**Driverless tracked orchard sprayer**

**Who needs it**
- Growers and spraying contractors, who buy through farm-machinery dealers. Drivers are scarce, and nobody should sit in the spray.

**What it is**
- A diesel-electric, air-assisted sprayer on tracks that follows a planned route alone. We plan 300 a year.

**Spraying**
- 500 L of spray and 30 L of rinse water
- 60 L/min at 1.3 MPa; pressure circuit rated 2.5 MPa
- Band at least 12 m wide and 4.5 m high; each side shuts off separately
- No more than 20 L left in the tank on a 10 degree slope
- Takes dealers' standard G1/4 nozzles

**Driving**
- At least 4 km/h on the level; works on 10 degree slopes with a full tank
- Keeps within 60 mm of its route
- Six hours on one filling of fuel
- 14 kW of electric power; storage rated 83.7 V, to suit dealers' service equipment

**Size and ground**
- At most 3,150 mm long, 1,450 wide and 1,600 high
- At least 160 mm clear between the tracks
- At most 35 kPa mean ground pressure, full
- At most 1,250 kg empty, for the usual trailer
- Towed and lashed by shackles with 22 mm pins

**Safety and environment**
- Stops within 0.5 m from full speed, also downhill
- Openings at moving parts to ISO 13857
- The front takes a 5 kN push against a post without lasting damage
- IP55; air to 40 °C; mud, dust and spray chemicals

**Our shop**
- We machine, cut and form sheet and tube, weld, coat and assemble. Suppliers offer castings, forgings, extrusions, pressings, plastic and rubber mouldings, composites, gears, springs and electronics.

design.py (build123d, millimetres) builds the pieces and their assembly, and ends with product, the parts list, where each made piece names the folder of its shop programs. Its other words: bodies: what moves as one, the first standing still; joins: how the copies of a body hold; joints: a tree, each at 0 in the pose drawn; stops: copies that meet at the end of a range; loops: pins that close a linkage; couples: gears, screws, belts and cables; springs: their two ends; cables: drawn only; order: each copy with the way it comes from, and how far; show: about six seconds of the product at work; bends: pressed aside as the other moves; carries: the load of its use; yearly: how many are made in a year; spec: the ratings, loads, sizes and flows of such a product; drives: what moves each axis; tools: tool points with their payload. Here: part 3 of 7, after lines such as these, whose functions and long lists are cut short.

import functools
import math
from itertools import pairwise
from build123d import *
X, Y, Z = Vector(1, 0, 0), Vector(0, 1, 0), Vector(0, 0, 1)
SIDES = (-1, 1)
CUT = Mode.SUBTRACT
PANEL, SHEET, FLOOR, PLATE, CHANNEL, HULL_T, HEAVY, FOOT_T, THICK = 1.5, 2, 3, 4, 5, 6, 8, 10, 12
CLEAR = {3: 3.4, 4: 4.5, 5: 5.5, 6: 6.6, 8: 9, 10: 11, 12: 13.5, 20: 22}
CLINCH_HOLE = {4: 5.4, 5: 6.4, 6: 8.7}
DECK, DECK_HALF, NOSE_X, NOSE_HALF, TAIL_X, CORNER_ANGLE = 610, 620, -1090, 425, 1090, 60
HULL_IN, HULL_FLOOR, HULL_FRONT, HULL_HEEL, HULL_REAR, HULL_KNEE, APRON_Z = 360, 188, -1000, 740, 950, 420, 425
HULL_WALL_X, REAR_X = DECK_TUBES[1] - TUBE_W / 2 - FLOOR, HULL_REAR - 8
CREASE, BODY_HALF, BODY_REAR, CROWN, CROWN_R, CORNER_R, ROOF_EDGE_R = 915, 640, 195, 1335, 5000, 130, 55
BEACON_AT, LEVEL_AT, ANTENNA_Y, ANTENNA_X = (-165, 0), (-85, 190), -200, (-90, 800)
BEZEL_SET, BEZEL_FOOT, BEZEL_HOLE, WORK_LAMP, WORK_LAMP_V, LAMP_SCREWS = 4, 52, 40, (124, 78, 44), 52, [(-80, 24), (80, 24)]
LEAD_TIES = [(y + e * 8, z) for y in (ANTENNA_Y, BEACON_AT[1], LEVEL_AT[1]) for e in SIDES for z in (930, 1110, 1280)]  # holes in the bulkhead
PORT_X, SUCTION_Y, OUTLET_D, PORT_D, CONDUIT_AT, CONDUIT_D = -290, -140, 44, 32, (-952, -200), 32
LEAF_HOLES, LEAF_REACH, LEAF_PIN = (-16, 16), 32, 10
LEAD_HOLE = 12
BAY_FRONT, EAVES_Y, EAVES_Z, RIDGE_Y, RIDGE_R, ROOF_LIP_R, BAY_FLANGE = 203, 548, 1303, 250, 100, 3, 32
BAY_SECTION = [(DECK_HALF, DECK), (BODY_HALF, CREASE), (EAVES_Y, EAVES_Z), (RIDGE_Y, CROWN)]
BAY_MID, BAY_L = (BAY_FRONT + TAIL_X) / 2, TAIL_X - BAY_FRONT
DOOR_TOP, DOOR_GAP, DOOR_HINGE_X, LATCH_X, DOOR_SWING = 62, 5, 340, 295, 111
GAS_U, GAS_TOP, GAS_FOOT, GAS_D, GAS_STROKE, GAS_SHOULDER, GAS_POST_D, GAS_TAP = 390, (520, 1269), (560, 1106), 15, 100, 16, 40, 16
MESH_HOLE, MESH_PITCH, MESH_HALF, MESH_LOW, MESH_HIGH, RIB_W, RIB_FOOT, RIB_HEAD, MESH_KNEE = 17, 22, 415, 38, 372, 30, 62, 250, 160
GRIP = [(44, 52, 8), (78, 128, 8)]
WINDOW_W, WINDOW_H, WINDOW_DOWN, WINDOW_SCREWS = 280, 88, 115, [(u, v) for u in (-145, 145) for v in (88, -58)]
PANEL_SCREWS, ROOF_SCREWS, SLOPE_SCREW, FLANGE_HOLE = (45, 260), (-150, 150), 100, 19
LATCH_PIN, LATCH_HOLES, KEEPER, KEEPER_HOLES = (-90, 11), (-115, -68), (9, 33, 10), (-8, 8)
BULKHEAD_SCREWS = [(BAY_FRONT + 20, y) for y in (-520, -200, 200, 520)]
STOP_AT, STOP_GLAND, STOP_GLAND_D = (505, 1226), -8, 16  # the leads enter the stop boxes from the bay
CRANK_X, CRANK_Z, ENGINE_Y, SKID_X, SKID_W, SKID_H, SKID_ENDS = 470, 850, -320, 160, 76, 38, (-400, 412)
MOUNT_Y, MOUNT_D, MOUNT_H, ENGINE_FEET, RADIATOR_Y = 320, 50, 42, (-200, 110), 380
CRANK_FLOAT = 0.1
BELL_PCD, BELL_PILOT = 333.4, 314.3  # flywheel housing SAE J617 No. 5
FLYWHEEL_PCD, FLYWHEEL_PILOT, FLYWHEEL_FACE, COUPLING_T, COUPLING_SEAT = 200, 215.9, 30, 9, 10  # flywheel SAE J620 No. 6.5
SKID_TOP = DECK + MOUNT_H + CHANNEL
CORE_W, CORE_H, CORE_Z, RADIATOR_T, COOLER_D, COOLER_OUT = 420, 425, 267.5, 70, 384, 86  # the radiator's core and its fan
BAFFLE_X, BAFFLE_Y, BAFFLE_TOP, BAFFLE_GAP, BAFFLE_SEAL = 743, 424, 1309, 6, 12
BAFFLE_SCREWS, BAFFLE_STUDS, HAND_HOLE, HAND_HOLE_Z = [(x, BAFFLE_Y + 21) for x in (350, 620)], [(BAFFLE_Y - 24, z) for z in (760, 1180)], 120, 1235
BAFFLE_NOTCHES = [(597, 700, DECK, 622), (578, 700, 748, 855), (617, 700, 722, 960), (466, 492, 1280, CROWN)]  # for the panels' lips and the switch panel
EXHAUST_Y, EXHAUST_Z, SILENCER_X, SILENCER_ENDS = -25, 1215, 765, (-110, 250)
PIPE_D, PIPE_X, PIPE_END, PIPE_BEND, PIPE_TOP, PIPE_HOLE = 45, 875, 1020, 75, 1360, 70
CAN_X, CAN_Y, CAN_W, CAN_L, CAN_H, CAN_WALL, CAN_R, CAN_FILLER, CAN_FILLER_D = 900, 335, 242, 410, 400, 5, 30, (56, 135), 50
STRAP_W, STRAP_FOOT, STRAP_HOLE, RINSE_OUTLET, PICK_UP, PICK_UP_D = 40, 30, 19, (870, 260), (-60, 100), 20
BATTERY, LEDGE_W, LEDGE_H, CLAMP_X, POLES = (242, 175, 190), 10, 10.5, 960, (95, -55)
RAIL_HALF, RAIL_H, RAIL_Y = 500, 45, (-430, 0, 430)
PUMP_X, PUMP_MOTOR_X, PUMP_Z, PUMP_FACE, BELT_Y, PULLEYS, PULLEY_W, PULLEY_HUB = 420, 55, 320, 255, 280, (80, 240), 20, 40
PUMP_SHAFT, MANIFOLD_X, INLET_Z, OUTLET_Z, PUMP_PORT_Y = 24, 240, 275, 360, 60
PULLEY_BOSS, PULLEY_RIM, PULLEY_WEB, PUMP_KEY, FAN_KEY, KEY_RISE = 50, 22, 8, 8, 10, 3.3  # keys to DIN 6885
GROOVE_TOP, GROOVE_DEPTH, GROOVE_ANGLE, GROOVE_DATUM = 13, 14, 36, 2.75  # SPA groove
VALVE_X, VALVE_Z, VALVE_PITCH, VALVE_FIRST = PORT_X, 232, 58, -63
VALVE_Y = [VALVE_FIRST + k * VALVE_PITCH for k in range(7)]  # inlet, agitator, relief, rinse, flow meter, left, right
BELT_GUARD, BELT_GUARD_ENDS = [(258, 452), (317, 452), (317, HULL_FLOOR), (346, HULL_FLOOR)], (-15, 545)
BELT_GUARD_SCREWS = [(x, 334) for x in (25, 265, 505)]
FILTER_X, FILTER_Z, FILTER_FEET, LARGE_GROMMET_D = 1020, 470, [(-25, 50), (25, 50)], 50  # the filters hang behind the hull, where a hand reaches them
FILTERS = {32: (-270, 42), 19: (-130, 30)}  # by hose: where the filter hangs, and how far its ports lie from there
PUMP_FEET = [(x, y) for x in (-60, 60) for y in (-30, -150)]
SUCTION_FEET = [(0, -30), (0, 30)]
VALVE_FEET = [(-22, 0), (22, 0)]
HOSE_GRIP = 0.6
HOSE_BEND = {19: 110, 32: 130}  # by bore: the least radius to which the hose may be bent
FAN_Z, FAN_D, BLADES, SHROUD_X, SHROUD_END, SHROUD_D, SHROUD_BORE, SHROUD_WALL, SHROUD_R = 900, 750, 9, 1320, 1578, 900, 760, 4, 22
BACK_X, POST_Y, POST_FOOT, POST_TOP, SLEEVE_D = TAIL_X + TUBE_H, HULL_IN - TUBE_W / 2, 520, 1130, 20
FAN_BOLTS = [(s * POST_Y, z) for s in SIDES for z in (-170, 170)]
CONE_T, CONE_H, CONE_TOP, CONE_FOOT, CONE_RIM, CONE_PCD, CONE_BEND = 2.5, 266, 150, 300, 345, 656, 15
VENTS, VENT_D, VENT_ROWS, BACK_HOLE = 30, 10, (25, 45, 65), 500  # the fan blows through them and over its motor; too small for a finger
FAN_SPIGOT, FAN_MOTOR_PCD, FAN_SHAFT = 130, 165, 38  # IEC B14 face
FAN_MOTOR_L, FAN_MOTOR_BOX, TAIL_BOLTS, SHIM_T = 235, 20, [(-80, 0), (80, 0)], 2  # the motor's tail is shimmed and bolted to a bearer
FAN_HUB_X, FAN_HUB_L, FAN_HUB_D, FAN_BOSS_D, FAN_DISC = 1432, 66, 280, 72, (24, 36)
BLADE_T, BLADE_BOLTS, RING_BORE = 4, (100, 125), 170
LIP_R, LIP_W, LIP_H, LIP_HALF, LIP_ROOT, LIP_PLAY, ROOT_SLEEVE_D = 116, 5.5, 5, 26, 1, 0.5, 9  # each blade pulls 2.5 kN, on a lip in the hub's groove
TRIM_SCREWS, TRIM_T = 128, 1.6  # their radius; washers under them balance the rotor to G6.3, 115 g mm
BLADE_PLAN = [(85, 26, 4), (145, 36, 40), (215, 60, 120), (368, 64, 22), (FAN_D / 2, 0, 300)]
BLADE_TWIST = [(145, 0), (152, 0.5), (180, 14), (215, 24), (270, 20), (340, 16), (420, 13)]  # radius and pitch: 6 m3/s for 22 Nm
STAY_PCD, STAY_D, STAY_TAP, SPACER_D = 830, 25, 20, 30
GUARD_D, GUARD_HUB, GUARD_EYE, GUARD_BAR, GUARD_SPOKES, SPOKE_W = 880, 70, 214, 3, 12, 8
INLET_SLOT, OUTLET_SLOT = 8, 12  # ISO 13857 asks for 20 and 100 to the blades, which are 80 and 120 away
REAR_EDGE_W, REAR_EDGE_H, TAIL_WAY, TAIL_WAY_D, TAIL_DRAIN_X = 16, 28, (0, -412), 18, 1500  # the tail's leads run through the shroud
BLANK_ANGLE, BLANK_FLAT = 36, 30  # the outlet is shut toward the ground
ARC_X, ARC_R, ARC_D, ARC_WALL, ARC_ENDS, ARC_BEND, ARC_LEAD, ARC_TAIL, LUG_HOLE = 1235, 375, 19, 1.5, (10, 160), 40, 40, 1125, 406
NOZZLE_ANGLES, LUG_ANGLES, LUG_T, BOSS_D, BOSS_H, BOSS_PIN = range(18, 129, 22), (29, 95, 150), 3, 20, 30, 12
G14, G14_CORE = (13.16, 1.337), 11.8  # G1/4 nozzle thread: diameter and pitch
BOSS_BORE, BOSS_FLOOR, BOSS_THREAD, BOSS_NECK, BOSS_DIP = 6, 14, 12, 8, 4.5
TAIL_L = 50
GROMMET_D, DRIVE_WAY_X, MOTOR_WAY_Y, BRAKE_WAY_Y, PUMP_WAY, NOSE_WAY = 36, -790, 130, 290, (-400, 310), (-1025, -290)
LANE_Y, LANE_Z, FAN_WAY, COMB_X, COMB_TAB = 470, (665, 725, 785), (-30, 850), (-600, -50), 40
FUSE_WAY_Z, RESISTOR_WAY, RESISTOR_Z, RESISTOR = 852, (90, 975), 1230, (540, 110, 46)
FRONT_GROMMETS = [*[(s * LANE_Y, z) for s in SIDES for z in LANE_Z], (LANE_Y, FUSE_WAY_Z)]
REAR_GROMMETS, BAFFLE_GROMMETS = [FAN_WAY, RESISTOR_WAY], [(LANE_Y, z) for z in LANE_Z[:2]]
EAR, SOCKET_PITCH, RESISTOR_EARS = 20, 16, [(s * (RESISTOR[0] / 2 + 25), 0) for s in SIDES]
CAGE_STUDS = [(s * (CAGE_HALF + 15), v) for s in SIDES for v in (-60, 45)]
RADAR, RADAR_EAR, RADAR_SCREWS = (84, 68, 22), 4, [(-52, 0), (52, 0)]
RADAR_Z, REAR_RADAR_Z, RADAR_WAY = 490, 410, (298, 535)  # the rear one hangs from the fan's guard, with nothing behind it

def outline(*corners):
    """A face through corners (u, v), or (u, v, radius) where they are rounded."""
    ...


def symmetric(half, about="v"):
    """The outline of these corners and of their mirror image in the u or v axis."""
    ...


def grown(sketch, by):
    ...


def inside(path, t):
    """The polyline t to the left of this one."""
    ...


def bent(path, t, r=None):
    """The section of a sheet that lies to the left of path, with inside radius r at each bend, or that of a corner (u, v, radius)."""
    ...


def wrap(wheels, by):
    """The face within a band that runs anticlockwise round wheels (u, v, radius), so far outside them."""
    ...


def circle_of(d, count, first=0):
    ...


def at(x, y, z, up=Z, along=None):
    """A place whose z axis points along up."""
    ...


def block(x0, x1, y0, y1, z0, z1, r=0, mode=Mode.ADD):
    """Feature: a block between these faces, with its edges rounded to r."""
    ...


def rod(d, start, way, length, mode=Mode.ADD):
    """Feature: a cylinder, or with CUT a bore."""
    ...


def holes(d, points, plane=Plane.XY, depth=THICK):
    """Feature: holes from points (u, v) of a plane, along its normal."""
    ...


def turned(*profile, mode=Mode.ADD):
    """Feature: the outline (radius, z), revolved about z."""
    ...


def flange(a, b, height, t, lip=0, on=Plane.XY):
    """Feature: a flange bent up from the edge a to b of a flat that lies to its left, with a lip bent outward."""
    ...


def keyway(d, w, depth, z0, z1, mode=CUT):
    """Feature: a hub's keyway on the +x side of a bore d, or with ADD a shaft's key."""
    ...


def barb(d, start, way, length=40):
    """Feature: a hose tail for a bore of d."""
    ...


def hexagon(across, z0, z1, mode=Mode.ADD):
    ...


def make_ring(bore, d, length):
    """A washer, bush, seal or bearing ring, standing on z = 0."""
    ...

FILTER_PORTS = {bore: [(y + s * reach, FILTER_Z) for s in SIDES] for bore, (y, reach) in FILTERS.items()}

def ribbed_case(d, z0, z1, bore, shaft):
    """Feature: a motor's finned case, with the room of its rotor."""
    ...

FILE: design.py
def make_work_lamp():
    w, h, deep = WORK_LAMP
    with BuildPart() as lamp:  # z = 0 lies on the back of the bezel
        with BuildSketch(Plane((0, WORK_LAMP_V, 5))):
            RectangleRounded(w, h - 4, 6)
        extrude(amount=-deep)
        block(-90, 90, 14, 34, -10, 0)
        holes(6, LAMP_SCREWS, Plane.XY.offset(-10), 10)
    return lamp.part


# ---------------------------------------------------------------- Engine bay

LOWER_L, UPPER_L = (math.dist(a, b) for a, b in pairwise(BAY_SECTION[:3]))
OUTWARD = Rot(0, 180, 0)


def bay_face(s, k):
    """Face k of the bay on side s (0 below the crease, 1 above it, 2 the roof's slope): y runs up it, z inward."""
    (y0, z0), (y1, z1) = BAY_SECTION[k:k + 2]
    return Plane((BAY_MID, s * y0, z0), x_dir=X * s, z_dir=(X * s).cross(Vector(0, s * (y1 - y0), z1 - z0)))


def on_bay(s, k, u, v, w=0):
    """A place on that face, with z outward."""
    return bay_face(s, k).location * Pos(u, v, -w) * OUTWARD


SCREW_U = BAY_L / 2 - FLANGE_HOLE
CLEAR_U = BAY_L / 2 - BAY_FLANGE - 4
PANEL_FIXINGS = [on_bay(s, 0, e * SCREW_U, v) for s in SIDES for e in SIDES for v in PANEL_SCREWS]
ROOF_FIXINGS = [*[on_bay(s, 2, e * SCREW_U, SLOPE_SCREW) for s in SIDES for e in SIDES],
                *[at(BAY_MID + e * SCREW_U, y, CROWN) for e in SIDES for y in ROOF_SCREWS]]
HINGE_V = DOOR_TOP + DOOR_GAP / 2
WINDOW_V = LOWER_L - WINDOW_DOWN


def leaf_holes(way):
    return [(e * DOOR_HINGE_X + u, HINGE_V + way * LEAF_REACH) for e in SIDES for u in LEAF_HOLES]


def bulkhead():
    """Feature: a wall of the bay's section, flanged all round, with holes for clinch nuts. x is across, y up."""
    ring = [*BAY_SECTION, *[(-y, z) for y, z in BAY_SECTION[::-1]]]
    ring[0], ring[-1] = (DECK_HALF, DECK - PANEL), (-DECK_HALF, DECK - PANEL)
    flat = inside([ring[-1], *ring, ring[0]], PANEL + 2 * SHEET)[1:-1]
    extrude(outline(*flat), SHEET)
    for a, b in zip(flat, flat[1:] + flat[:1]):
        run = (Vector(b) - Vector(a)).normalized() * 6
        flange(tuple(Vector(a) + run)[:2], tuple(Vector(b) - run)[:2], BAY_FLANGE, SHEET)
    local = at(BAY_FRONT, 0, 0, X).inverse()
    add([local * place * Solid.make_cylinder(CLINCH_HOLE[6] / 2, 10, Plane((0, 0, -10)))
         for place in PANEL_FIXINGS + ROOF_FIXINGS if place.position.X < BAY_MID], mode=CUT)
    holes(CLEAR[6], [(s * GAS_FOOT[0], GAS_FOOT[1]) for s in SIDES])


def make_front_bulkhead():
    with BuildPart() as wall:
        bulkhead()
        holes(GROMMET_D, FRONT_GROMMETS)
        holes(6, BAFFLE_STUDS + wall_studs("Main fuse"))
        holes(CLEAR[5], [(s * STOP_AT[0], STOP_AT[1] + z) for s in SIDES for z in (-18, 18)])
        holes(STOP_GLAND_D + 1, [(s * (STOP_AT[0] + STOP_GLAND), STOP_AT[1]) for s in SIDES])
        holes(5, LEAD_TIES)
        holes(CLEAR[6], [(y, x - BAY_FRONT) for x, y in BULKHEAD_SCREWS], Plane.XZ.offset(-DECK - SHEET), SHEET)
    return wall.part


def make_rear_bulkhead():
    with BuildPart() as wall:
        bulkhead()
        holes(GROMMET_D, [(-y, z) for y, z in REAR_GROMMETS])
        holes(CLEAR[10], [(y, FAN_Z + z) for y, z in FAN_BOLTS + TAIL_BOLTS])
        holes(6, [(u, RESISTOR_Z + v) for u, v in RESISTOR_EARS + CAGE_STUDS])
    return wall.part


def make_bay_roof():
    edge, lip = DOOR_TOP + DOOR_GAP, 20
    hem, corner = (tuple(bay_face(1, 2).from_local_coords((0, edge, w)))[1:] for w in (lip, 0))
    side = [hem, (*corner, ROOF_LIP_R), (RIDGE_Y, CROWN, RIDGE_R)]
    with BuildPart() as roof:
        extrude(Plane.YZ.offset(BAY_MID) * bent(side + [(-y, *rest) for y, *rest in side[::-1]], PANEL), BAY_L / 2, both=True)
        for s in SIDES:
            with BuildSketch(bay_face(s, 2).offset(-1)):  # the lips stop short of the bulkheads' flanges
                with Locations([(e * BAY_L / 2, edge) for e in SIDES]):
                    Rectangle(BAY_L - 2 * CLEAR_U, 2 * (ROOF_LIP_R + PANEL))
            extrude(amount=lip + 2, mode=CUT)
            holes(CLEAR[5], leaf_holes(1), bay_face(s, 2), PANEL)
        add([place * Solid.make_cylinder(CLEAR[6] / 2, PANEL, Plane((0, 0, -PANEL))) for place in ROOF_FIXINGS], mode=CUT)
        holes(CLEAR[8], [(ANTENNA_X[1], ANTENNA_Y)], Plane.XY.offset(CROWN - PANEL))
        holes(PIPE_HOLE, [(PIPE_END, EXHAUST_Y)], Plane.XY.offset(CROWN - PANEL))
    return roof.part


def make_side_panel():
    low, high = 1 + 2 * PANEL, LOWER_L - DOOR_GAP / 2 - 2 * PANEL
    with BuildPart() as panel:
        extrude(symmetric([(BAY_L / 2, low, 2), (BAY_L / 2, high, 2)]), PANEL)
        flange((-CLEAR_U, low), (CLEAR_U, low), 15, PANEL)
        flange((CLEAR_U, high), (-CLEAR_U, high), 15, PANEL)
        with BuildSketch(Plane((0, WINDOW_V, 0))):
            RectangleRounded(WINDOW_W, WINDOW_H, 6)
        extrude(amount=PANEL, mode=CUT)
        holes(CLEAR[6], [(e * SCREW_U, v) for e in SIDES for v in PANEL_SCREWS])
        holes(CLEAR[5], [(e * LATCH_X, LOWER_L + v) for e in SIDES for v in LATCH_HOLES] + [(u, WINDOW_V + v) for u, v in WINDOW_SCREWS])
    return panel.part


def mesh_holes():
    """Three fields of staggered holes, parted by the two ribs that fan out from the grip."""
    rows = range(int((MESH_HIGH - MESH_LOW - MESH_HOLE) / (MESH_PITCH * math.sin(math.pi / 3))) + 1)
    for row in rows:
        v = MESH_LOW + MESH_HOLE / 2 + row * MESH_PITCH * math.sin(math.pi / 3)
        rib = RIB_FOOT + (RIB_HEAD - RIB_FOOT) * (v - MESH_LOW) / (MESH_HIGH - MESH_LOW)
        for k in range(-20, 21):
            u = (k + row % 2 / 2) * MESH_PITCH
            if abs(u) + MESH_HOLE / 2 < MESH_HALF and abs(abs(u) - rib) > (RIB_W + MESH_HOLE) / 2 and (abs(u) > rib or v > MESH_KNEE):
                yield u, v


def make_door():
    low, top = DOOR_GAP / 2 + 2 * PANEL, bay_face(1, 1).to_local_coords(bay_face(1, 2).from_local_coords((0, DOOR_TOP)))
    slope = Plane(bay_face(1, 1).location.inverse() * bay_face(1, 2).location)
    with BuildPart() as door:
        extrude(Plane.YZ * bent([(low, 0), (UPPER_L, 0), (top.Y, top.Z)], PANEL), BAY_L / 2, both=True)
        flange((-CLEAR_U, low), (CLEAR_U, low), 12, PANEL)
        holes(MESH_HOLE, mesh_holes(), depth=PANEL)
        extrude(symmetric(GRIP), PANEL, mode=CUT)
        holes(CLEAR[5], [(e * LATCH_X + u, (KEEPER[0] + KEEPER[1]) / 2) for e in SIDES for u in KEEPER_HOLES], depth=PANEL)
        holes(CLEAR[5], leaf_holes(-1), slope, PANEL)
    return door.part


def make_door_ear():  # fills the corner at the eaves, and carries a gas spring
    low, corner, high = (Vector(p) for p in inside(BAY_SECTION[1:], PANEL))
    down, up = (low - corner).normalized(), (high - corner).normalized()
    edge = [tuple(corner + way * far)[:2] for way, far in ((down, 50), (down, 3), (up, 3), (up, 45))]
    with BuildPart() as ear:
        extrude(outline(*edge, (GAS_TOP[0] - 14, GAS_TOP[1] - 14, 14)), FLOOR / 2, both=True)
        holes(6.2, [GAS_TOP], Plane.XY.offset(-FLOOR))
    return ear.part


GAS_L, GAS_POST_L = math.dist(GAS_TOP, GAS_FOOT), BAY_L / 2 - SHEET - GAS_U - GAS_SHOULDER / 2


def make_gas_post():
    with BuildPart() as post:
        rod(GAS_POST_D, (0, 0, 0), Z, GAS_POST_L)
        rod(6, (0, 0, 0), Z, GAS_TAP, CUT)
        rod(6, (0, 0, GAS_POST_L), -Z, GAS_TAP, CUT)
    return post.part


def gas_eye():
    """Feature: the eye at either end of a gas spring."""
    rod(GAS_D, (-GAS_D / 2, 0, 0), X, GAS_D)
    rod(8.1, (-GAS_D / 2, 0, 0), X, GAS_D, CUT)


def make_gas_spring():
    with BuildPart() as tube:
        turned((0, 5), (5, 5), (5, 11), (GAS_D / 2, 11), (GAS_D / 2, GAS_STROKE + 40), (3.05, GAS_STROKE + 40), (3.05, GAS_STROKE + 24),
               (6.05, GAS_STROKE + 24), (6.05, 16), (0, 16))
        gas_eye()
    return tube.part


def make_gas_rod():
    with BuildPart() as piston:
        turned((0, 5), (5, 5), (5, 16), (3, 16), (3, GAS_L - 24), (6, GAS_L - 24), (6, GAS_L - 18), (0, GAS_L - 18))
        gas_eye()
    return piston.part


def make_grip_pocket():
    low, high, deep = GRIP[0][1] - 4, GRIP[1][1] + 4, 22
    with BuildPart() as pocket:
        extrude(Plane.YZ * bent([(low - 18, 0), (low, 0), (low, deep), (high, deep), (high, 0), (high + 18, 0)], PANEL), GRIP[1][0] + 4, both=True)
    return pocket.part


def make_rain_hood():
    top = WINDOW_SCREWS[0][1]
    with BuildPart() as hood:
        extrude(Plane.YZ * bent([(WINDOW_H / 2 + 4, 12), (top - 16, 0), (top + 12, 0)], PANEL), WINDOW_W / 2 + 18, both=True)
        holes(CLEAR[5], [p for p in WINDOW_SCREWS if p[1] > 0])
    return hood.part


def make_switch_panel():
    with BuildPart() as panel:  # z = 0 lies on the inside of the side panel
        block(-155, 155, -68, 97, -8, 0)
        block(-WINDOW_W / 2, WINDOW_W / 2, -WINDOW_H / 2, WINDOW_H / 2, -45, -8)
        holes(5, WINDOW_SCREWS, Plane.XY.offset(-8))
        block(-125, -15, -30, 30, -3, 0, mode=CUT)
        for u in (25, 65, 105):
            rod(26, (u, 0, 0), Z, 7)
    return panel.part

def make_latch():
    v, w = LATCH_PIN
    with BuildPart() as latch:
        block(-14, 14, v - 34, v + 30, 0, 5)
        for s in SIDES:
            block(s * 7.1, s * 14, v - 30, v + 10, 4, w + 7, 2)
        rod(5, (-10, v, w), X, 20)
        block(-9, 9, v - 105, v - 28, 3, 12, 3)
        for p in LATCH_HOLES:
            rod(12, (0, p, 0), Z, 7)
        holes(5, [(0, p) for p in LATCH_HOLES], depth=7)
    return latch.part


def make_latch_hook():
    """It lies over the keeper, which leans back with the door."""
    v, w = LATCH_PIN
    keeper = Plane(on_bay(1, 0, 0, LOWER_L).inverse() * on_bay(1, 1, 0, 0))
    low, high, foot = (keeper.from_local_coords((0, y, z)) for y, z in ((KEEPER[0], KEEPER[2]), (KEEPER[1], KEEPER[2]), (KEEPER[1], 2)))
    with BuildPart() as hook:
        extrude(Plane.YZ * outline((v, w - 3), (low.Y, low.Z), (high.Y, high.Z), (foot.Y, foot.Z), (foot.Y + 6, foot.Z - 2),
                                   (high.Y + 8, high.Z + 3, 3), (low.Y, low.Z + 6), (v, w + 3)), 7, both=True)
        rod(11, (-7, v, w), X, 14)
        rod(5.1, (-7, v, w), X, 14, CUT)
    return hook.part


def make_keeper():
    with BuildPart() as keeper:
        block(-15, 15, KEEPER[0], KEEPER[1], 0, KEEPER[2])
        holes(5, [(u, (KEEPER[0] + KEEPER[1]) / 2) for u in KEEPER_HOLES], depth=8)
    return keeper.part


def make_stop_box():
    with BuildPart() as box:  # z = 0 lies on the bulkhead; the button faces +x
        block(-28, 30, -32, 32, 0, 62, 4)
        holes(5, [(0, z) for z in (-18, 18)], depth=12)
        rod(22, (10, 0, 36), X, 20, CUT)
        rod(8, (-8, 32, 36), -Y, 14, CUT)
        rod(STOP_GLAND_D, (STOP_GLAND, 0, 0), -Z, 12)
        rod(STOP_GLAND_D - 4, (STOP_GLAND, 0, -12), Z, 30, CUT)
        block(-20, 10, -18, 18, 16, 56, mode=CUT)
    return box.part


def make_stop_button():
    with BuildPart() as button:
        turned((0, -20), (11, -20), (11, 12), (20, 14), (20, 26, 8), (0, 28))
    return button.part


def make_radio_aerial():
    with BuildPart() as aerial:
        turned((0, -12), (4, -12), (4, 0), (14, 0), (14, 10), (8, 14), (8, 48), (17, 52), (17, 84, 10), (0, 84))
    return aerial.part


# ---------------------------------------------------------------- Generator set, side tanks and battery


def make_engine_skid():
    half = SKID_W / 2
    with BuildPart() as skid:
        extrude(Plane.XZ.offset(-SKID_ENDS[1]) * bent([(half, -SKID_H), (half, 0), (-half, 0), (-half, -SKID_H)], CHANNEL), SKID_ENDS[1] - SKID_ENDS[0], dir=-Y)
        holes(CLEAR[10], [(0, y) for y in (-MOUNT_Y, MOUNT_Y, RADIATOR_Y, *ENGINE_FEET)], Plane.XY.offset(-CHANNEL))
    return skid.part


FOOT_Z = SKID_TOP - CRANK_Z
ENGINE_HOLES = [(a * SKID_X, y - ENGINE_Y) for a in SIDES for y in ENGINE_FEET]
BELL = Plane((0, 0, 0), x_dir=X, z_dir=Y)


def make_engine():
    """About the crankshaft, on the face of the flywheel housing."""
    with BuildPart() as engine:
        block(-115, 115, 78, 495, -70, 205, 14)
        block(-100, 100, 110, 470, -172, -40, 24)
        block(-95, 95, 90, 485, 190, 295, 10)
        block(-70, 70, 105, 470, 270, 352, 24)
        rod(50, (0, 160, 340), Z, 30)
        rod(356, (0, 0, 0), Y, 85)
        block(-125, 125, 480, 525, -80, 170, 20)
        block(-150, -80, 120, 450, 215, 270, 18)
        block(-185, -100, 300, 470, 40, 170, 12)
        rod(84, (-95, 250, -10), -X, 105)
        rod(92, (150, 60, -20), Y, 190)
        block(80, 140, 120, 450, 205, 255, 16)
        rod(125, (165, 215, 275), Y, 150)
        for x, y in ENGINE_HOLES:
            side = math.copysign(1, x)
            extrude(Plane.XZ.offset(-y) * outline((side * 105, -20), (side * 125, -20), (side * (SKID_X + 30), FOOT_Z + 40),
                                                  (side * (SKID_X + 30), FOOT_Z), (side * 125, FOOT_Z), (side * 105, -80)), 25, both=True)
        holes(10, ENGINE_HOLES, Plane.XY.offset(FOOT_Z), 20)
        rod(310, (0, 0, 0), Y, 66, CUT)
        rod(BELL_PILOT, (0, 0, 0), Y, 8, CUT)
        rod(50.2, (0, 0, 0), Y, 530, CUT)
        holes(10, circle_of(BELL_PCD, 8, 22.5), BELL, 22)
    return engine.part


def make_crankshaft():
    face, rim, back, pulley = FLYWHEEL_FACE, FLYWHEEL_FACE - COUPLING_T, 66 - CRANK_FLOAT, 525 + CRANK_FLOAT
    with BuildPart() as crank:
        turned((0, 50), (45, 50), (45, face), (FLYWHEEL_PILOT / 2, face), (FLYWHEEL_PILOT / 2, rim), (145, rim), (145, back), (25, back),
               (25, pulley), (62, pulley), (62, 552), (0, 552))
        holes(8, circle_of(FLYWHEEL_PCD, 6), Plane.XY.offset(face), 16)
    return crank.part


def make_coupling():
    """Its flange is centred in the flywheel; a rubber ring carries the keyed hub."""
    face, rim, r = FLYWHEEL_FACE, FLYWHEEL_FACE - COUPLING_T, FLYWHEEL_PILOT / 2 - 0.03
    with BuildPart() as coupling:
        turned((21, COUPLING_SEAT), (85, COUPLING_SEAT, 4), (85, rim), (r, rim), (r, face), (40, face), (40, 46), (20, 46), (20, COUPLING_SEAT + 1))
        keyway(40, 12, KEY_RISE, COUPLING_SEAT, 46)
        holes(CLEAR[8], circle_of(FLYWHEEL_PCD, 6), Plane.XY.offset(rim))
    return coupling.part


def make_generator():
    with BuildPart() as stator:
        rod(356, (0, 0, 0), -Z, 12)
        turned((145, 0), (BELL_PILOT / 2 - 0.03, 0), (BELL_PILOT / 2 - 0.03, 4), (BELL_PILOT / 2 - 1, 5), (145, 5))  # spigot
        holes(CLEAR[10], circle_of(BELL_PCD, 8, 22.5), Plane.XY.offset(-12))
        block(-42, 42, -185, -120, -150, -50, 6)
        ribbed_case(290, -190, -12, 190, 40)
    return stator.part


def make_radiator():
    """About the middle of its foot."""
    half, face, low, high = CORE_W / 2, RADIATOR_T / 2, CORE_Z - CORE_H / 2, CORE_Z + CORE_H / 2
    with BuildPart() as radiator:
        block(-half - 15, half + 15, -face, face, 0, high + 65, 6)
        block(-half, half, face - 9, face, low, high, mode=CUT)
        rod(48, (0, 0, high + 60), Z, 26)
        rod(COOLER_D + 16, (0, -face, CORE_Z), -Y, COOLER_OUT - face)  # the fan's cowl
        rod(COOLER_D, (0, 9 - face, CORE_Z), -Y, COOLER_OUT, CUT)
        holes(10, [(a * SKID_X, 0) for a in SIDES], depth=20)
    return radiator.part


def make_radiator_motor():
    """With the guard that holds it on the cowl's rim, at z = 0."""
    with BuildPart() as motor:
        for r in range(70, COOLER_D // 2, 20):
            add(make_ring(2 * r, 2 * r + 6, 4))
        with PolarLocations(0, 6):
            block(50, COOLER_D / 2 + 8, -4, 4, 0, 8)
        rod(110, (0, 0, -8), Z, 42)
        rod(12.2, (0, 0, -8), Z, 32, CUT)
    return motor.part


def make_radiator_fan():
    with BuildPart() as fan:
        turned((0, -45), (65, -45, 4), (65, -10), (6, -10), (6, 22), (0, 22))
        for k in range(7):
            with Locations(Pos(0, 0, -28) * Rot(0, 0, 360 * k / 7) * Rot(25, 0, 0)):
                block(55, COOLER_D / 2 - 8, -32, 32, -1.5, 1.5)
    return fan.part


def make_radiator_baffle():
    """With its wing it walls in the radiator's outer side, so that the hot air leaves by the right door and cannot turn back."""
    front, rear, foot = BAY_FRONT + 3 * SHEET, BAFFLE_X - SHEET, DECK + 2 * SHEET
    wall, back = Plane((0, BAFFLE_Y, 0), x_dir=X, z_dir=Y), Plane((0, BAFFLE_Y + SHEET, 0), x_dir=X, z_dir=-Y)
    with BuildPart() as baffle:
        block(front, rear, BAFFLE_Y, BAFFLE_Y + SHEET, foot, BAFFLE_TOP)
        flange((rear, -BAFFLE_TOP), (rear, -foot), BODY_HALF - BAFFLE_Y, SHEET, on=wall)
        flange((front, BAFFLE_TOP), (front, foot), 41, SHEET, on=back)
        extrude(Plane.YZ * outline(*inside(BAY_SECTION, BAFFLE_GAP), (0, CROWN), (0, DECK)), TAIL_X, mode=Mode.INTERSECT)
        flange((BAFFLE_X - 8, -foot), (BAY_FRONT + BAY_FLANGE + 5, -foot), BAY_FLANGE, SHEET, on=wall)
        for notch in BAFFLE_NOTCHES:
            block(BAFFLE_X, BAFFLE_X + SHEET, *notch, mode=CUT)
        with BuildSketch(wall):
            with Locations((CRANK_X, -SKID_TOP - CORE_Z)):
                RectangleRounded(CORE_W, CORE_H, 6)
        extrude(amount=SHEET, mode=CUT)
        holes(HAND_HOLE, [(CRANK_X, -HAND_HOLE_Z)], wall)  # to the radiator's cap
        holes(CLEAR[6], BAFFLE_SCREWS, Plane.XY.offset(DECK), SHEET)
        holes(CLEAR[6], BAFFLE_STUDS, Plane.YZ.offset(BAY_FRONT))
        holes(GROMMET_D, BAFFLE_GROMMETS, Plane.YZ.offset(BAFFLE_X))
        holes(6, wall_studs("Master switch"), Plane.YZ.offset(BAFFLE_X))
    return baffle.part


def make_radiator_seal():  # the radiator squeezes it by a quarter
    with BuildPart() as seal:
        with BuildSketch():
            Rectangle(CORE_W + 30, CORE_H + 30)
            Rectangle(CORE_W, CORE_H, mode=CUT)
        extrude(amount=BAFFLE_SEAL)
    return seal.part


def pipe(d, path, bend, bore=0):
    """Feature: a pipe or hose along a path with rounded corners."""
    with BuildLine() as line:
        FilletPolyline(*path, radius=bend) if len(path) > 2 else Line(*path)
    with BuildSketch(Plane(path[0], z_dir=Vector(path[1]) - Vector(path[0]))) as ring:
        Circle(d / 2)
        if bore:
            Circle(bore / 2, mode=CUT)
    sweep(ring.sketch, line.wire())


def make_coolant_hose(x, start, end):
    """From the timing case to the radiator's tank, in the engine's coordinates."""
    with BuildPart() as hose:
        pipe(36, [(x, 525, start), (x, 570, start), (x * 1.9, 570, end), (x * 1.9, RADIATOR_Y - RADIATOR_T / 2 - ENGINE_Y, end)], 30)
    return hose.part


def make_air_cleaner():
    with BuildPart() as cleaner:
        rod(150, (30, -190, 290), Y, 250)
        rod(162, (30, -200, 290), Y, 50)
        block(0, 60, 30, 90, 230, 260)
        pipe(50, [(60, 20, 290), (165, 20, 275), (165, 215, 275)], 50)
    return cleaner.part


def make_silencer():
    x, y, z = SILENCER_X - CRANK_X, EXHAUST_Y - ENGINE_Y, EXHAUST_Z - CRANK_Z
    start, end = (at_y - ENGINE_Y for at_y in SILENCER_ENDS)
    with BuildPart() as silencer:
        rod(140, (x, start, z), Y, end - start)
        add(at(x, start, z, Y) * make_ring(145, 148, end - start))  # heat shield
        pipe(48, [(165, 365, 275), (165, 440, 275), (x - 20, 440, z)], 45)
        rod(PIPE_D, (x, y, z), X, PIPE_X - SILENCER_X)
        rod(PIPE_D - 2 * SHEET, (x, y, z), X, PIPE_X - SILENCER_X, CUT)
    return silencer.part


def make_tailpipe():
    """It rises through the roof over the battery, away from the plastic tanks, the spray and passers-by."""
    with BuildPart() as tailpipe:
        pipe(PIPE_D, [(0, 0, 0), (PIPE_END - PIPE_X, 0, 0), (PIPE_END - PIPE_X, 0, PIPE_TOP - EXHAUST_Z)], PIPE_BEND, PIPE_D - 2 * SHEET)
    return tailpipe.part


def make_rain_cap():  # the gas lifts its flap
    r = PIPE_D / 2
    with BuildPart() as cap:
        turned((r, -18), (r + 2, -18), (r + 2, 0), (r + 4, 0), (r + 4, 1.5), (0, 1.5), (0, 0), (r, 0))
        block(r + 1, r + 30, -3, 3, -14, 1.5)
        rod(9, (r + 8, -12, -11), Y, 24)
    return cap.part


def make_pipe_clamp():
    with BuildPart() as clamp:
        rod(PIPE_D + 3, (0, 0, -35), Z, 70)
        for z in (-18, 18):
            rod(11, (-20, PIPE_D / 2 + 6, z), X, 40)
        rod(PIPE_D, (0, 0, -35), Z, 70, CUT)
    return clamp.part


def can_body(inset):
    """One mould makes the fuel tank and the rinse tank. A waist stiffens the sides."""
    half, mid, r = CAN_W / 2, CAN_H / 2, CAN_R + 5
    section = symmetric([(half, 0, r), (half, mid - 35, r), (half - 15, mid, 25), (half, mid + 35, r), (half, CAN_H, r)])
    with BuildPart() as can:
        extrude(Plane.XZ * grown(section, -inset), CAN_L / 2 - inset, both=True)
        fillet([edge for end in can.faces().filter_by(Axis.Y) for edge in end.edges()], CAN_R - inset)
    return can.part


def make_fuel_tank():
    with BuildPart() as tank:
        add(can_body(0))
        add(can_body(CAN_WALL), mode=CUT)
        top = Plane.XY.offset(CAN_H - CAN_WALL)
        holes(CAN_FILLER_D, [(CAN_FILLER[0], -CAN_FILLER[1])], top)
        holes(PICK_UP_D, [PICK_UP], top)
    return tank.part


def make_rinse_tank():
    with BuildPart() as tank:
        add(can_body(0))
        add(can_body(CAN_WALL), mode=CUT)
        holes(CAN_FILLER_D, [CAN_FILLER], Plane.XY.offset(CAN_H - CAN_WALL))
        holes(PORT_D, [(RINSE_OUTLET[0] - CAN_X, RINSE_OUTLET[1] - CAN_Y)])
    return tank.part


def make_filler_cap():  # the cap unscrews from the neck
    r = CAN_FILLER_D / 2
    with BuildPart() as cap:
        turned((r - 3, -CAN_WALL), (r, -CAN_WALL), (r, 0), (r + 10, 0), (r + 10, 5), (r + 2, 7), (r + 2, 18),
               (r + 9, 18), (r + 9, 40, 4), (0, 40), (0, 34), (r - 3, 34))
    return cap.part


def make_pick_up():
    with BuildPart() as tube:
        turned((3, 30 - CAN_H), (5, 30 - CAN_H), (5, -CAN_WALL), (PICK_UP_D / 2, -CAN_WALL), (PICK_UP_D / 2, 0), (15, 0), (15, 8), (5, 10), (5, 30), (3, 30))
        rod(8, (0, -8, 5), -Y, 30)  # return
    return tube.part


def make_tank_strap():
    half, toe = CAN_L / 2, CAN_L / 2 + STRAP_FOOT
    with BuildPart() as strap:
        extrude(Plane.YZ * bent([(-toe, 0), (-half, 0), (-half, CAN_H, CAN_R), (half, CAN_H, CAN_R), (half, 0), (toe, 0)], SHEET), STRAP_W / 2, both=True)
        holes(CLEAR[6], [(0, e * (half + STRAP_HOLE)) for e in SIDES])
    return strap.part


def make_battery_clamp():  # it grips the base ledge B13 of EN 50342-2
    with BuildPart() as clamp:
        extrude(Plane.YZ * bent([(-STRAP_FOOT, 0), (0, 0), (0, LEDGE_H), (LEDGE_W - 0.5, LEDGE_H)], SHEET), STRAP_W / 2, both=True)
        holes(CLEAR[6], [(0, -STRAP_HOLE)])
    return clamp.part


def make_tank_rail():
    with BuildPart() as rail:
        extrude(Plane.XZ * bent([(CAN_W / 2, RAIL_H), (CAN_W / 2, 0), (CAN_W / 2 + STRAP_FOOT, 0)], SHEET), RAIL_HALF, both=True)
        holes(CLEAR[6], [(CAN_W / 2 + STRAP_HOLE, y) for y in RAIL_Y])
    return rail.part


def make_battery():
    l, w, h = BATTERY
    with BuildPart() as battery:
        block(-l / 2, l / 2, LEDGE_W - w / 2, w / 2 - LEDGE_W, 0, h, 4)
        block(6 - l / 2, l / 2 - 6, -w / 2, w / 2, 0, LEDGE_H, 2.5)
        for e in SIDES:
            rod(18, (e * POLES[0], POLES[1], h), Z, 18)
    return battery.part


def make_battery_fuse():
    with BuildPart() as fuse:
        block(-14, 14, -14, 66, 2, 14, 3)
        rod(8, (0, 52, 14), Z, 4)
        rod(18, (0, 0, 0), Z, 18, CUT)
    return fuse.part


# ---------------------------------------------------------------- Pump, valves and hoses

PUMP_FOOT = Plane((0, PUMP_Z - HULL_FLOOR, 0), x_dir=X, z_dir=-Y)  # in the coordinates of pump and motor, whose y points down
PUMP_BOLTS = [(PUMP_X + x, PUMP_FACE + y) for x, y in PUMP_FEET]
PUMP_MOTOR_BOLTS = [(PUMP_MOTOR_X + x, PUMP_FACE + y) for x, y in PUMP_FEET]
VALVE_BOLTS = [*[(PORT_X + u, SUCTION_Y + v) for u, v in SUCTION_FEET],
               *[(VALVE_X + u, y + v) for y in (VALVE_Y[0], VALVE_Y[-1]) for u, v in VALVE_FEET]]
PLUNGERS = (-52, -98, -144)


def pump_feet():
    """Feature: two tapped rails under a pump or motor."""
    for x in SIDES:
        block(x * 45, x * 75, 45, PUMP_Z - HULL_FLOOR, -170, -10, 3)
    holes(8, PUMP_FEET, PUMP_FOOT, 16)


def make_pump_case():
    face = MANIFOLD_X - PUMP_X + 35
    with BuildPart() as case:
        block(-80, 70, -72, 80, -185, 0, 26)
        block(face + 22, -60, -38, 38, -175, -20, 6)
        for z in PLUNGERS:
            rod(28, (face, 0, z), X, 30)
        rod(34, (0, -70, -90), -Y, 24)
        pump_feet()
        rod(71, (0, 0, -165), Z, 145, CUT)
        rod(PUMP_SHAFT + 0.2, (0, 0, -178), Z, 178, CUT)
    return case.part


def make_pump_manifold():
    x, end = MANIFOLD_X - PUMP_X, PUMP_PORT_Y - PUMP_FACE
    with BuildPart() as manifold:
        block(x - 35, x + 35, -64, 72, end, -8, 8)
        for z in PLUNGERS:  # valve plugs and chambers
            with Locations(at(x, -62, z, -Y), at(x - 33, 20, z, -X)):
                Cylinder(17, 14, align=(Align.CENTER, Align.CENTER, Align.MIN))
            rod(18, (x, PUMP_Z - OUTLET_Z, z), Y, OUTLET_Z - INLET_Z, CUT)
        for bore, z in ((32, INLET_Z), (19, OUTLET_Z)):
            barb(bore, (x, PUMP_Z - z, end), -Z)
            rod(0.75 * bore, (x, PUMP_Z - z, end), Z, 160, CUT)
    return manifold.part


def make_pump_motor():
    with BuildPart() as motor:
        pump_feet()
        block(-35, 35, -118, -70, -150, -70, 5)
        ribbed_case(170, -230, 0, 100, PUMP_SHAFT)
    return motor.part


def pulley(pitch_d, webbed=False):
    """Feature: one SPA groove on a keyed hub."""
    r, mid, bore, boss = pitch_d / 2 + GROOVE_DATUM, PULLEY_HUB / 2, PUMP_SHAFT / 2 + 0.01, PULLEY_BOSS / 2
    web = [(boss + 1, PULLEY_WEB / 2, 5), (r - PULLEY_RIM - 1, PULLEY_WEB / 2, 3), (r - PULLEY_RIM, PULLEY_W / 2)] if webbed else [(boss, PULLEY_W / 2)]
    root = GROOVE_TOP / 2 - GROOVE_DEPTH * math.tan(math.radians(GROOVE_ANGLE / 2))
    half = [(bore, mid - 0.5), (bore + 0.5, mid), (boss, mid), *web, (r, PULLEY_W / 2), (r, GROOVE_TOP / 2), (r - GROOVE_DEPTH, root)]
    revolve(Plane.XZ * symmetric(half, "u"), Axis.Z)
    keyway(PUMP_SHAFT, PUMP_KEY, KEY_RISE, -mid, mid)


def make_motor_pulley():
    with BuildPart() as wheel:
        pulley(PULLEYS[0])
    return wheel.part


def make_pump_pulley():
    with BuildPart() as wheel:
        pulley(PULLEYS[1], webbed=True)
    return wheel.part


def make_v_belt():
    wheels = [(PUMP_MOTOR_X, PUMP_Z, PULLEYS[0] / 2), (PUMP_X, PUMP_Z, PULLEYS[1] / 2)]
    line = wrap(wheels, GROOVE_DATUM).wire()
    with BuildPart() as belt:
        narrow = GROOVE_TOP / 2 - 10 * math.tan(math.radians(GROOVE_ANGLE / 2))
        inward = 1 if (line % 0).cross(Z).dot(Vector(PUMP_X, PUMP_Z) - line @ 0) > 0 else -1
        sweep(Plane(line @ 0, x_dir=Z, z_dir=line % 0) * symmetric([(GROOVE_TOP / 2, 0), (narrow, 10 * inward)]), line)
    return belt.part


def make_belt_guard():
    front, rear = BELT_GUARD_ENDS
    with BuildPart() as guard:
        extrude(Plane.YZ.offset(front) * bent(BELT_GUARD, PANEL), rear - front)
        holes(CLINCH_HOLE[6], BELT_GUARD_SCREWS, Plane.XY.offset(HULL_FLOOR))
    return guard.part


def make_selector():
    with BuildPart() as valve:
        block(-45, 45, -45, 45, HULL_FLOOR - INLET_Z, 45, 6)
        holes(8, SUCTION_FEET, Plane.XY.offset(HULL_FLOOR - INLET_Z), 16)
        block(-135, -40, -38, 38, -36, 40, 8)
        barb(32, (45, 0, 0), X)
        barb(32, (0, 0, 45), Z)
        barb(19, (0, -45, 0), -Y)
        rod(24, (-12, 0, 0), X, 72, CUT)
        rod(24, (0, 0, 0), Z, 45, CUT)
        rod(14, (0, 0, 0), -Y, 45, CUT)
    return valve.part


def make_filter(bore):
    """Its bowl unscrews downward, and has a drain cock; both tails point at the hull."""
    reach, foot = FILTERS[bore][1], REAR_X - FILTER_X
    with BuildPart() as body:
        block(-35, 35, -reach - 0.6 * bore - 6, reach + 0.6 * bore + 6, -28, 28, 8)
        block(foot, -30, -8, 8, -20, 36)
        block(foot, foot + 6, -36, 36, 34, 64)
        turned((0, -26), (reach + 4, -26), (reach + 4, -56), (reach - 1, -58), (reach - 3, -150, 14), (9, -150), (9, -175), (0, -175))
        holes(CLEAR[6], FILTER_FEET, Plane.YZ.offset(foot), 6)
        for s in SIDES:
            barb(bore, (-35, s * reach, 0), -X)
            rod(0.75 * bore, (0.4 * bore, s * reach, 0), -X, 40, CUT)
        rod(0.7 * bore, (0, -reach, 0), Y, 2 * reach, CUT)
        rod(1.4 * reach, (0, 0, 0.4 * bore), -Z, 150, CUT)
    return body.part


def valve_body(first=False):
    """Feature: one module of the control unit, about the passage that runs through them all."""
    half = VALVE_PITCH / 2
    block(-35, 35, -half, half, HULL_FLOOR - VALVE_Z, 40, 3)
    rod(19, (0, -10 if first else -half, 0), Y, VALVE_PITCH, CUT)
    holes(8, VALVE_FEET, Plane.XY.offset(HULL_FLOOR - VALVE_Z), 16)


def make_valve_inlet():
    with BuildPart() as body:
        valve_body(True)
        barb(19, (35, 0, 0), X)
        rod(14, (0, 0, 0), X, 35, CUT)
    return body.part


def make_spray_valve(drive):
    with BuildPart() as valve:
        valve_body()
        rod(drive, (-35, 0, 4), -X, 60 + drive / 2)
        block(-95, -65, -14, 14, 20, 50, 3)
        barb(19, (0, 0, 40), Z)
        rod(14, (0, 0, 0), Z, 40, CUT)
    return valve.part


def make_flow_meter():
    with BuildPart() as meter:
        valve_body()
        block(-30, 30, -27, 27, 36, 85, 6)
        rod(24, (-35, 0, 0), -X, 55)
    return meter.part


def make_valve_end():
    with BuildPart() as end:
        block(-28, 28, 0, 12, -28, 28, 3)
    return end.part


def make_hose(bore, path):
    """With a bolt clamp at each end, which draws it onto the tail."""
    d = bore + 10
    with BuildPart() as hose:
        pipe(d, path, HOSE_BEND[bore], bore - HOSE_GRIP)
        for a, b in (path[:2], path[:-3:-1]):
            add(Plane(a, z_dir=Vector(b) - Vector(a)) * make_ring(d - 2, d + 4, 28))
    return hose.part


# ---------------------------------------------------------------- Fan
# It works from 1900 to 2400 rpm, between the whole unit's sway on its posts (27 Hz), which it runs through, and its next mode (50 Hz)

CONE_LINE = [(0, CONE_H), (CONE_TOP, CONE_H), (CONE_FOOT, CONE_T), (CONE_RIM, CONE_T)]
CONE_FLANK = (Vector(CONE_FOOT, 0, CONE_T) - Vector(CONE_TOP, 0, CONE_H)).normalized()
STAYS = circle_of(STAY_PCD, 8, 22.5)
PLATE_FACE = BACK_X + PLATE
FAN_MOTOR_X = PLATE_FACE + CONE_H - CONE_T


def radial(s, angle):
    return Vector(0, s * math.sin(math.radians(angle)), math.cos(math.radians(angle)))


def round_arc(angle):
    return radial(1, angle + 90)


ARC_CORNER = radial(1, ARC_ENDS[1]) * ARC_R + round_arc(ARC_ENDS[1]) * (ARC_LEAD + ARC_BEND)
ARC_START = radial(1, ARC_ENDS[0]) * ARC_R - round_arc(ARC_ENDS[0]) * ARC_LEAD
ARC_END = ARC_CORNER + X * (ARC_TAIL - ARC_X)
LUG_SCREWS = [tuple(radial(s, a) * LUG_HOLE)[1:] for s in SIDES for a in LUG_ANGLES]
HOSE_GROMMETS = FILTER_PORTS[19] + [(s * ARC_END.Y, FAN_Z + ARC_END.Z) for s in SIDES] + [RADAR_WAY]


def make_back_plate():
    with BuildPart() as plate:
        rod(SHROUD_D, (0, 0, 0), Z, PLATE)
        holes(BACK_HOLE, [(0, 0)])
        holes(CLEAR[10], FAN_BOLTS)
        holes(CLEAR[8], STAYS + circle_of(CONE_PCD, 6, 30))
        holes(ARC_D + 7, [(s * ARC_END.Y, ARC_END.Z) for s in SIDES])
        holes(CLINCH_HOLE[6], LUG_SCREWS)
        holes(TAIL_WAY_D, [TAIL_WAY])
    return plate.part


def make_cone():
    with BuildPart() as cone:
        revolve(Plane.XZ * bent([*CONE_LINE[:0:-1], (FAN_SPIGOT / 2, CONE_H)], CONE_T, CONE_BEND), Axis.Z)
        holes(CLEAR[8], circle_of(CONE_PCD, 6, 30))
        holes(CLEAR[10], circle_of(FAN_MOTOR_PCD, 4, 45), Plane.XY.offset(CONE_H - CONE_T))
        with PolarLocations(0, VENTS):
            with Locations(*[Plane(Vector(CONE_TOP, 0, CONE_H) + CONE_FLANK * down, z_dir=CONE_FLANK.cross(Y)) for down in VENT_ROWS]):
                Cylinder(VENT_D / 2, 4 * CONE_T, mode=CUT)
    return cone.part


def make_fan_motor():
    with BuildPart() as motor:
        rod(FAN_SPIGOT - 0.4, (0, 0, 0), Z, 3)
        block(-50, 50, FAN_WAY[1] - FAN_Z - 25, FAN_WAY[1] - FAN_Z + 25, -FAN_MOTOR_L - FAN_MOTOR_BOX, -FAN_MOTOR_L, 4)
        ribbed_case(220, -FAN_MOTOR_L, 0, 130, FAN_SHAFT)
        holes(10, TAIL_BOLTS, Plane.XY.offset(-FAN_MOTOR_L), 18)
        holes(10, circle_of(FAN_MOTOR_PCD, 4, 45), Plane.XY.offset(-18), 18)
    return motor.part


def blade_holes():
    return [p for r in BLADE_BOLTS for p in circle_of(2 * r, BLADES)]


def trim_holes():
    return circle_of(2 * TRIM_SCREWS, BLADES, 180 / BLADES)


def make_fan_hub():  # turned all over
    bore, boss, (back, face) = FAN_SHAFT / 2 + 0.01, FAN_BOSS_D / 2, FAN_DISC
    inner, floor = LIP_R - LIP_W - LIP_PLAY, face - LIP_H - LIP_PLAY
    with BuildPart() as hub:
        turned((bore + 1, 0), (boss, 0), (boss + 1, back, 8), (FAN_HUB_D / 2, back), (FAN_HUB_D / 2, face), (boss, face),
               (boss, FAN_HUB_L), (bore + 1, FAN_HUB_L), (bore, FAN_HUB_L - 1), (bore, 1))
        keyway(FAN_SHAFT, FAN_KEY, KEY_RISE, 0, FAN_HUB_L)
        holes(6, blade_holes() + trim_holes(), Plane.XY.offset(back), face - back)
        turned((inner - LIP_ROOT, face), (inner, face - LIP_ROOT), (inner, floor), (LIP_R, floor), (LIP_R, face - LIP_ROOT), (LIP_R + LIP_ROOT, face), mode=CUT)
    return hub.part


def make_blade_ring():
    with BuildPart() as ring:
        rod(FAN_HUB_D, (0, 0, 0), Z, PLATE)
        holes(RING_BORE, [(0, 0)])
        holes(CLEAR[6], blade_holes())
    return ring.part


def under_blade(lift=0):
    """All that lies under the blade's twisted face, raised by lift."""
    def rib(x, angle):
        rise = 110 * math.tan(math.radians(angle))
        return Plane.YZ.offset(x) * outline((-110, -120), (110, -120), (110, lift + rise), (-110, lift - rise))

    with BuildPart() as under:
        loft([rib(x, angle) for x, angle in BLADE_TWIST])
        extrude(rib(*BLADE_TWIST[0]), -100)
    return under.part


def blade_prism():
    with BuildPart() as prism:
        extrude(Plane.XY.offset(-50) * grown(symmetric(BLADE_PLAN, "u"), 0.9), 100, taper=1)
        for r in BLADE_BOLTS:
            with Locations((r, 0, -50)):
                Cone(ROOT_SLEEVE_D / 2 - 0.45, ROOT_SLEEVE_D / 2 + 0.55, 100, align=(Align.CENTER, Align.CENTER, Align.MIN), mode=CUT)
    return prism.part


def blade_lip():
    outer, inner, draft, rim = LIP_R - 0.05, LIP_R - LIP_W, 0.1, LIP_ROOT + 0.5
    with BuildPart() as lip:
        turned((inner - rim, 0), (inner - rim, 1), (outer + rim, 1), (outer + rim, 0), (outer, 0, LIP_ROOT), (outer - draft, -LIP_H),
               (inner + draft, -LIP_H), (inner, 0, LIP_ROOT))
        extrude(Plane.YZ * symmetric([(LIP_HALF + rim, 1), (LIP_HALF + rim, 0), (LIP_HALF, 0, LIP_ROOT), (LIP_HALF - draft, -LIP_H)]), FAN_HUB_D / 2,
                dir=X, mode=Mode.INTERSECT)
    return lip.part


def make_blade():  # the screws clamp on steel sleeves in its holes
    with BuildPart() as blade:
        add(blade_prism())
        add(under_blade(BLADE_T), mode=Mode.INTERSECT)
        add(under_blade(), mode=CUT)
        add(blade_lip())
    return blade.part


def shroud_body(inset):
    inner, outer, length, r = SHROUD_BORE / 2 + inset, SHROUD_D / 2 - inset, SHROUD_END - SHROUD_X - inset, SHROUD_R - inset
    with BuildPart() as shroud:
        turned((inner, inset, r), (outer, inset, r), (outer, length, r), (inner, length, r))
    return shroud.part


def make_shroud():
    with BuildPart() as shroud:
        add(shroud_body(0))
        add(shroud_body(SHROUD_WALL), mode=CUT)
        holes(STAY_D + 0.5, [*STAYS, TAIL_WAY], depth=SHROUD_END - SHROUD_X)
        rod(LEAD_HOLE, (*TAIL_WAY, TAIL_DRAIN_X - SHROUD_X), -Y, SHROUD_D / 2, CUT)  # for the radar's lead, and a drain
    return shroud.part


def make_stay():
    length = SHROUD_END - PLATE_FACE
    with BuildPart() as stay:
        rod(STAY_D, (0, 0, 0), Z, length)
        rod(8, (0, 0, 0), Z, STAY_TAP, CUT)
        rod(8, (0, 0, length), -Z, STAY_TAP, CUT)
    return stay.part


def make_stay_spacer():
    return make_ring(SPACER_D - 2 * SHEET, SPACER_D, SHROUD_X - FLOOR - PLATE_FACE)


def grille(hub, slot):
    """Feature: a disc with rings of slots between spokes, from the hub's radius outward."""
    with BuildSketch(mode=Mode.PRIVATE) as slots:
        for r in range(hub, SHROUD_BORE // 2, slot + GUARD_BAR)[::-1]:
            Circle(r + slot)
            Circle(r, mode=CUT)
        with PolarLocations(GUARD_D / 4, GUARD_SPOKES):
            Rectangle(GUARD_D / 2, SPOKE_W, mode=CUT)
    rod(GUARD_D, (0, 0, 0), Z, FLOOR)
    extrude(slots.sketch, FLOOR, mode=CUT)


def make_guard():  # the rear radar looks through the fork at its foot
    (w, h, _), radar = RADAR, REAR_RADAR_Z - FAN_Z
    with BuildPart() as guard:
        grille(GUARD_HUB, INLET_SLOT)
        extrude(symmetric([(w / 2 + 2, radar + h / 2 + 2, 3), (w / 2 + 2, radar - 20, 3), (w / 2 + 28, radar - 20, 10), (w + 30, -STAY_PCD / 2)]), FLOOR)
        holes(CLEAR[8], STAYS)
        holes(TAIL_WAY_D, [TAIL_WAY])
        holes(CLINCH_HOLE[5], RADAR_SCREWS, Plane((0, radar, 0)))
    return guard.part


def make_rear_edge():  # round the guard's rim, it stands proud of the radar
    r = GUARD_D / 2
    with BuildPart() as edge:
        turned((r - REAR_EDGE_W, 0), (r, 0), (r, REAR_EDGE_H, 7), (r - REAR_EDGE_W, REAR_EDGE_H, 7))
    return edge.part


def make_outlet_guard():
    with BuildPart() as guard:
        grille(GUARD_EYE + SPOKE_W, OUTLET_SLOT)
        holes(2 * GUARD_EYE, [(0, 0)])
        holes(STAY_D + 0.5, STAYS)
        holes(TAIL_WAY_D, [TAIL_WAY])
    return guard.part


def make_outlet_blank():  # it lies on the two lowest spacers
    inner, angle = (STAY_PCD + SPACER_D) / 2, math.radians(BLANK_ANGLE)
    r = inner + SHEET
    u, v = r * math.sin(angle) + BLANK_FLAT * math.cos(angle), BLANK_FLAT * math.sin(angle) - r * math.cos(angle)
    with BuildPart() as blank:
        extrude(bent([(-u, v), (0, -r / math.cos(angle), inner), (u, v)], SHEET), SHROUD_X - FLOOR - PLATE_FACE - 1)
    return blank.part


def make_right_nozzle_arc():
    first, last = (radial(1, a) * ARC_R for a in ARC_ENDS)
    with BuildPart() as arc:
        with BuildLine() as line:
            Line(ARC_START, first)
            ThreePointArc(first, Y * ARC_R, last)
            FilletPolyline(last, ARC_CORNER, ARC_END, radius=ARC_BEND)
        with BuildSketch(Plane(ARC_START, z_dir=round_arc(ARC_ENDS[0]))):
            Circle(ARC_D / 2)
            Circle(ARC_D / 2 - ARC_WALL, mode=CUT)
        sweep(path=line.wire())
        for a in NOZZLE_ANGLES:
            rod(BOSS_PIN, radial(1, a) * ARC_R, radial(1, a), ARC_D, CUT)
    return arc.part


def make_left_nozzle_arc():
    with BuildPart() as arc:
        mirror(make_right_nozzle_arc(), Plane.XZ)
    return arc.part


def make_arc_plug():
    with BuildPart() as plug:
        turned((0, -8), (ARC_D / 2 - ARC_WALL - 0.6, -8), (ARC_D / 2 - ARC_WALL - 0.1, -7.5),
               (ARC_D / 2 - ARC_WALL - 0.1, 0), (ARC_D / 2, 0), (ARC_D / 2, 3), (0, 3))
    return plug.part


def make_hose_tail():  # butt-welded to the arc; the hose's clamp lies over its barbs
    r = ARC_D / 2
    barbs = [p for z in (20, 30, 40) for p in ((r, z), (r + 0.8, z), (r, z + 8))]
    with BuildPart() as tail:
        turned((r - ARC_WALL, 0), (r, 0), *barbs, (r - 0.5, TAIL_L), (r - ARC_WALL, TAIL_L))
    return tail.part

def make_nozzle_boss():  # G1/4; its neck is set through the tube's wall, and leaves the seam open to the torch all round
    neck = BOSS_PIN / 2 - 0.05
    with BuildPart() as boss:
        turned((0, -BOSS_DIP), (neck, -BOSS_DIP), (neck, BOSS_NECK), (BOSS_D / 2, BOSS_NECK + 4), (BOSS_D / 2, BOSS_H), (0, BOSS_H))
        for d, depth in ((G14[0], BOSS_THREAD), (G14_CORE, BOSS_H - BOSS_FLOOR), (BOSS_BORE, 2 * BOSS_H)):
            rod(d, (0, 0, BOSS_H), -Z, depth, CUT)
    return boss.part


def make_nozzle():
    with BuildPart() as nozzle:
        turned((0, -9), (G14[0] / 2, -9), (G14[0] / 2, 0), (9, 0), (9, 26), (12, 26), (12, 40, 3), (0, 40))
        hexagon(19, 0, 9)
        rod(14, (0, 0, 17), X, 26)  # drip stop
        rod(6, (0, 0, -9), Z, 45, CUT)
        rod(2, (0, 0, 30), Z, 10, CUT)
    return nozzle.part
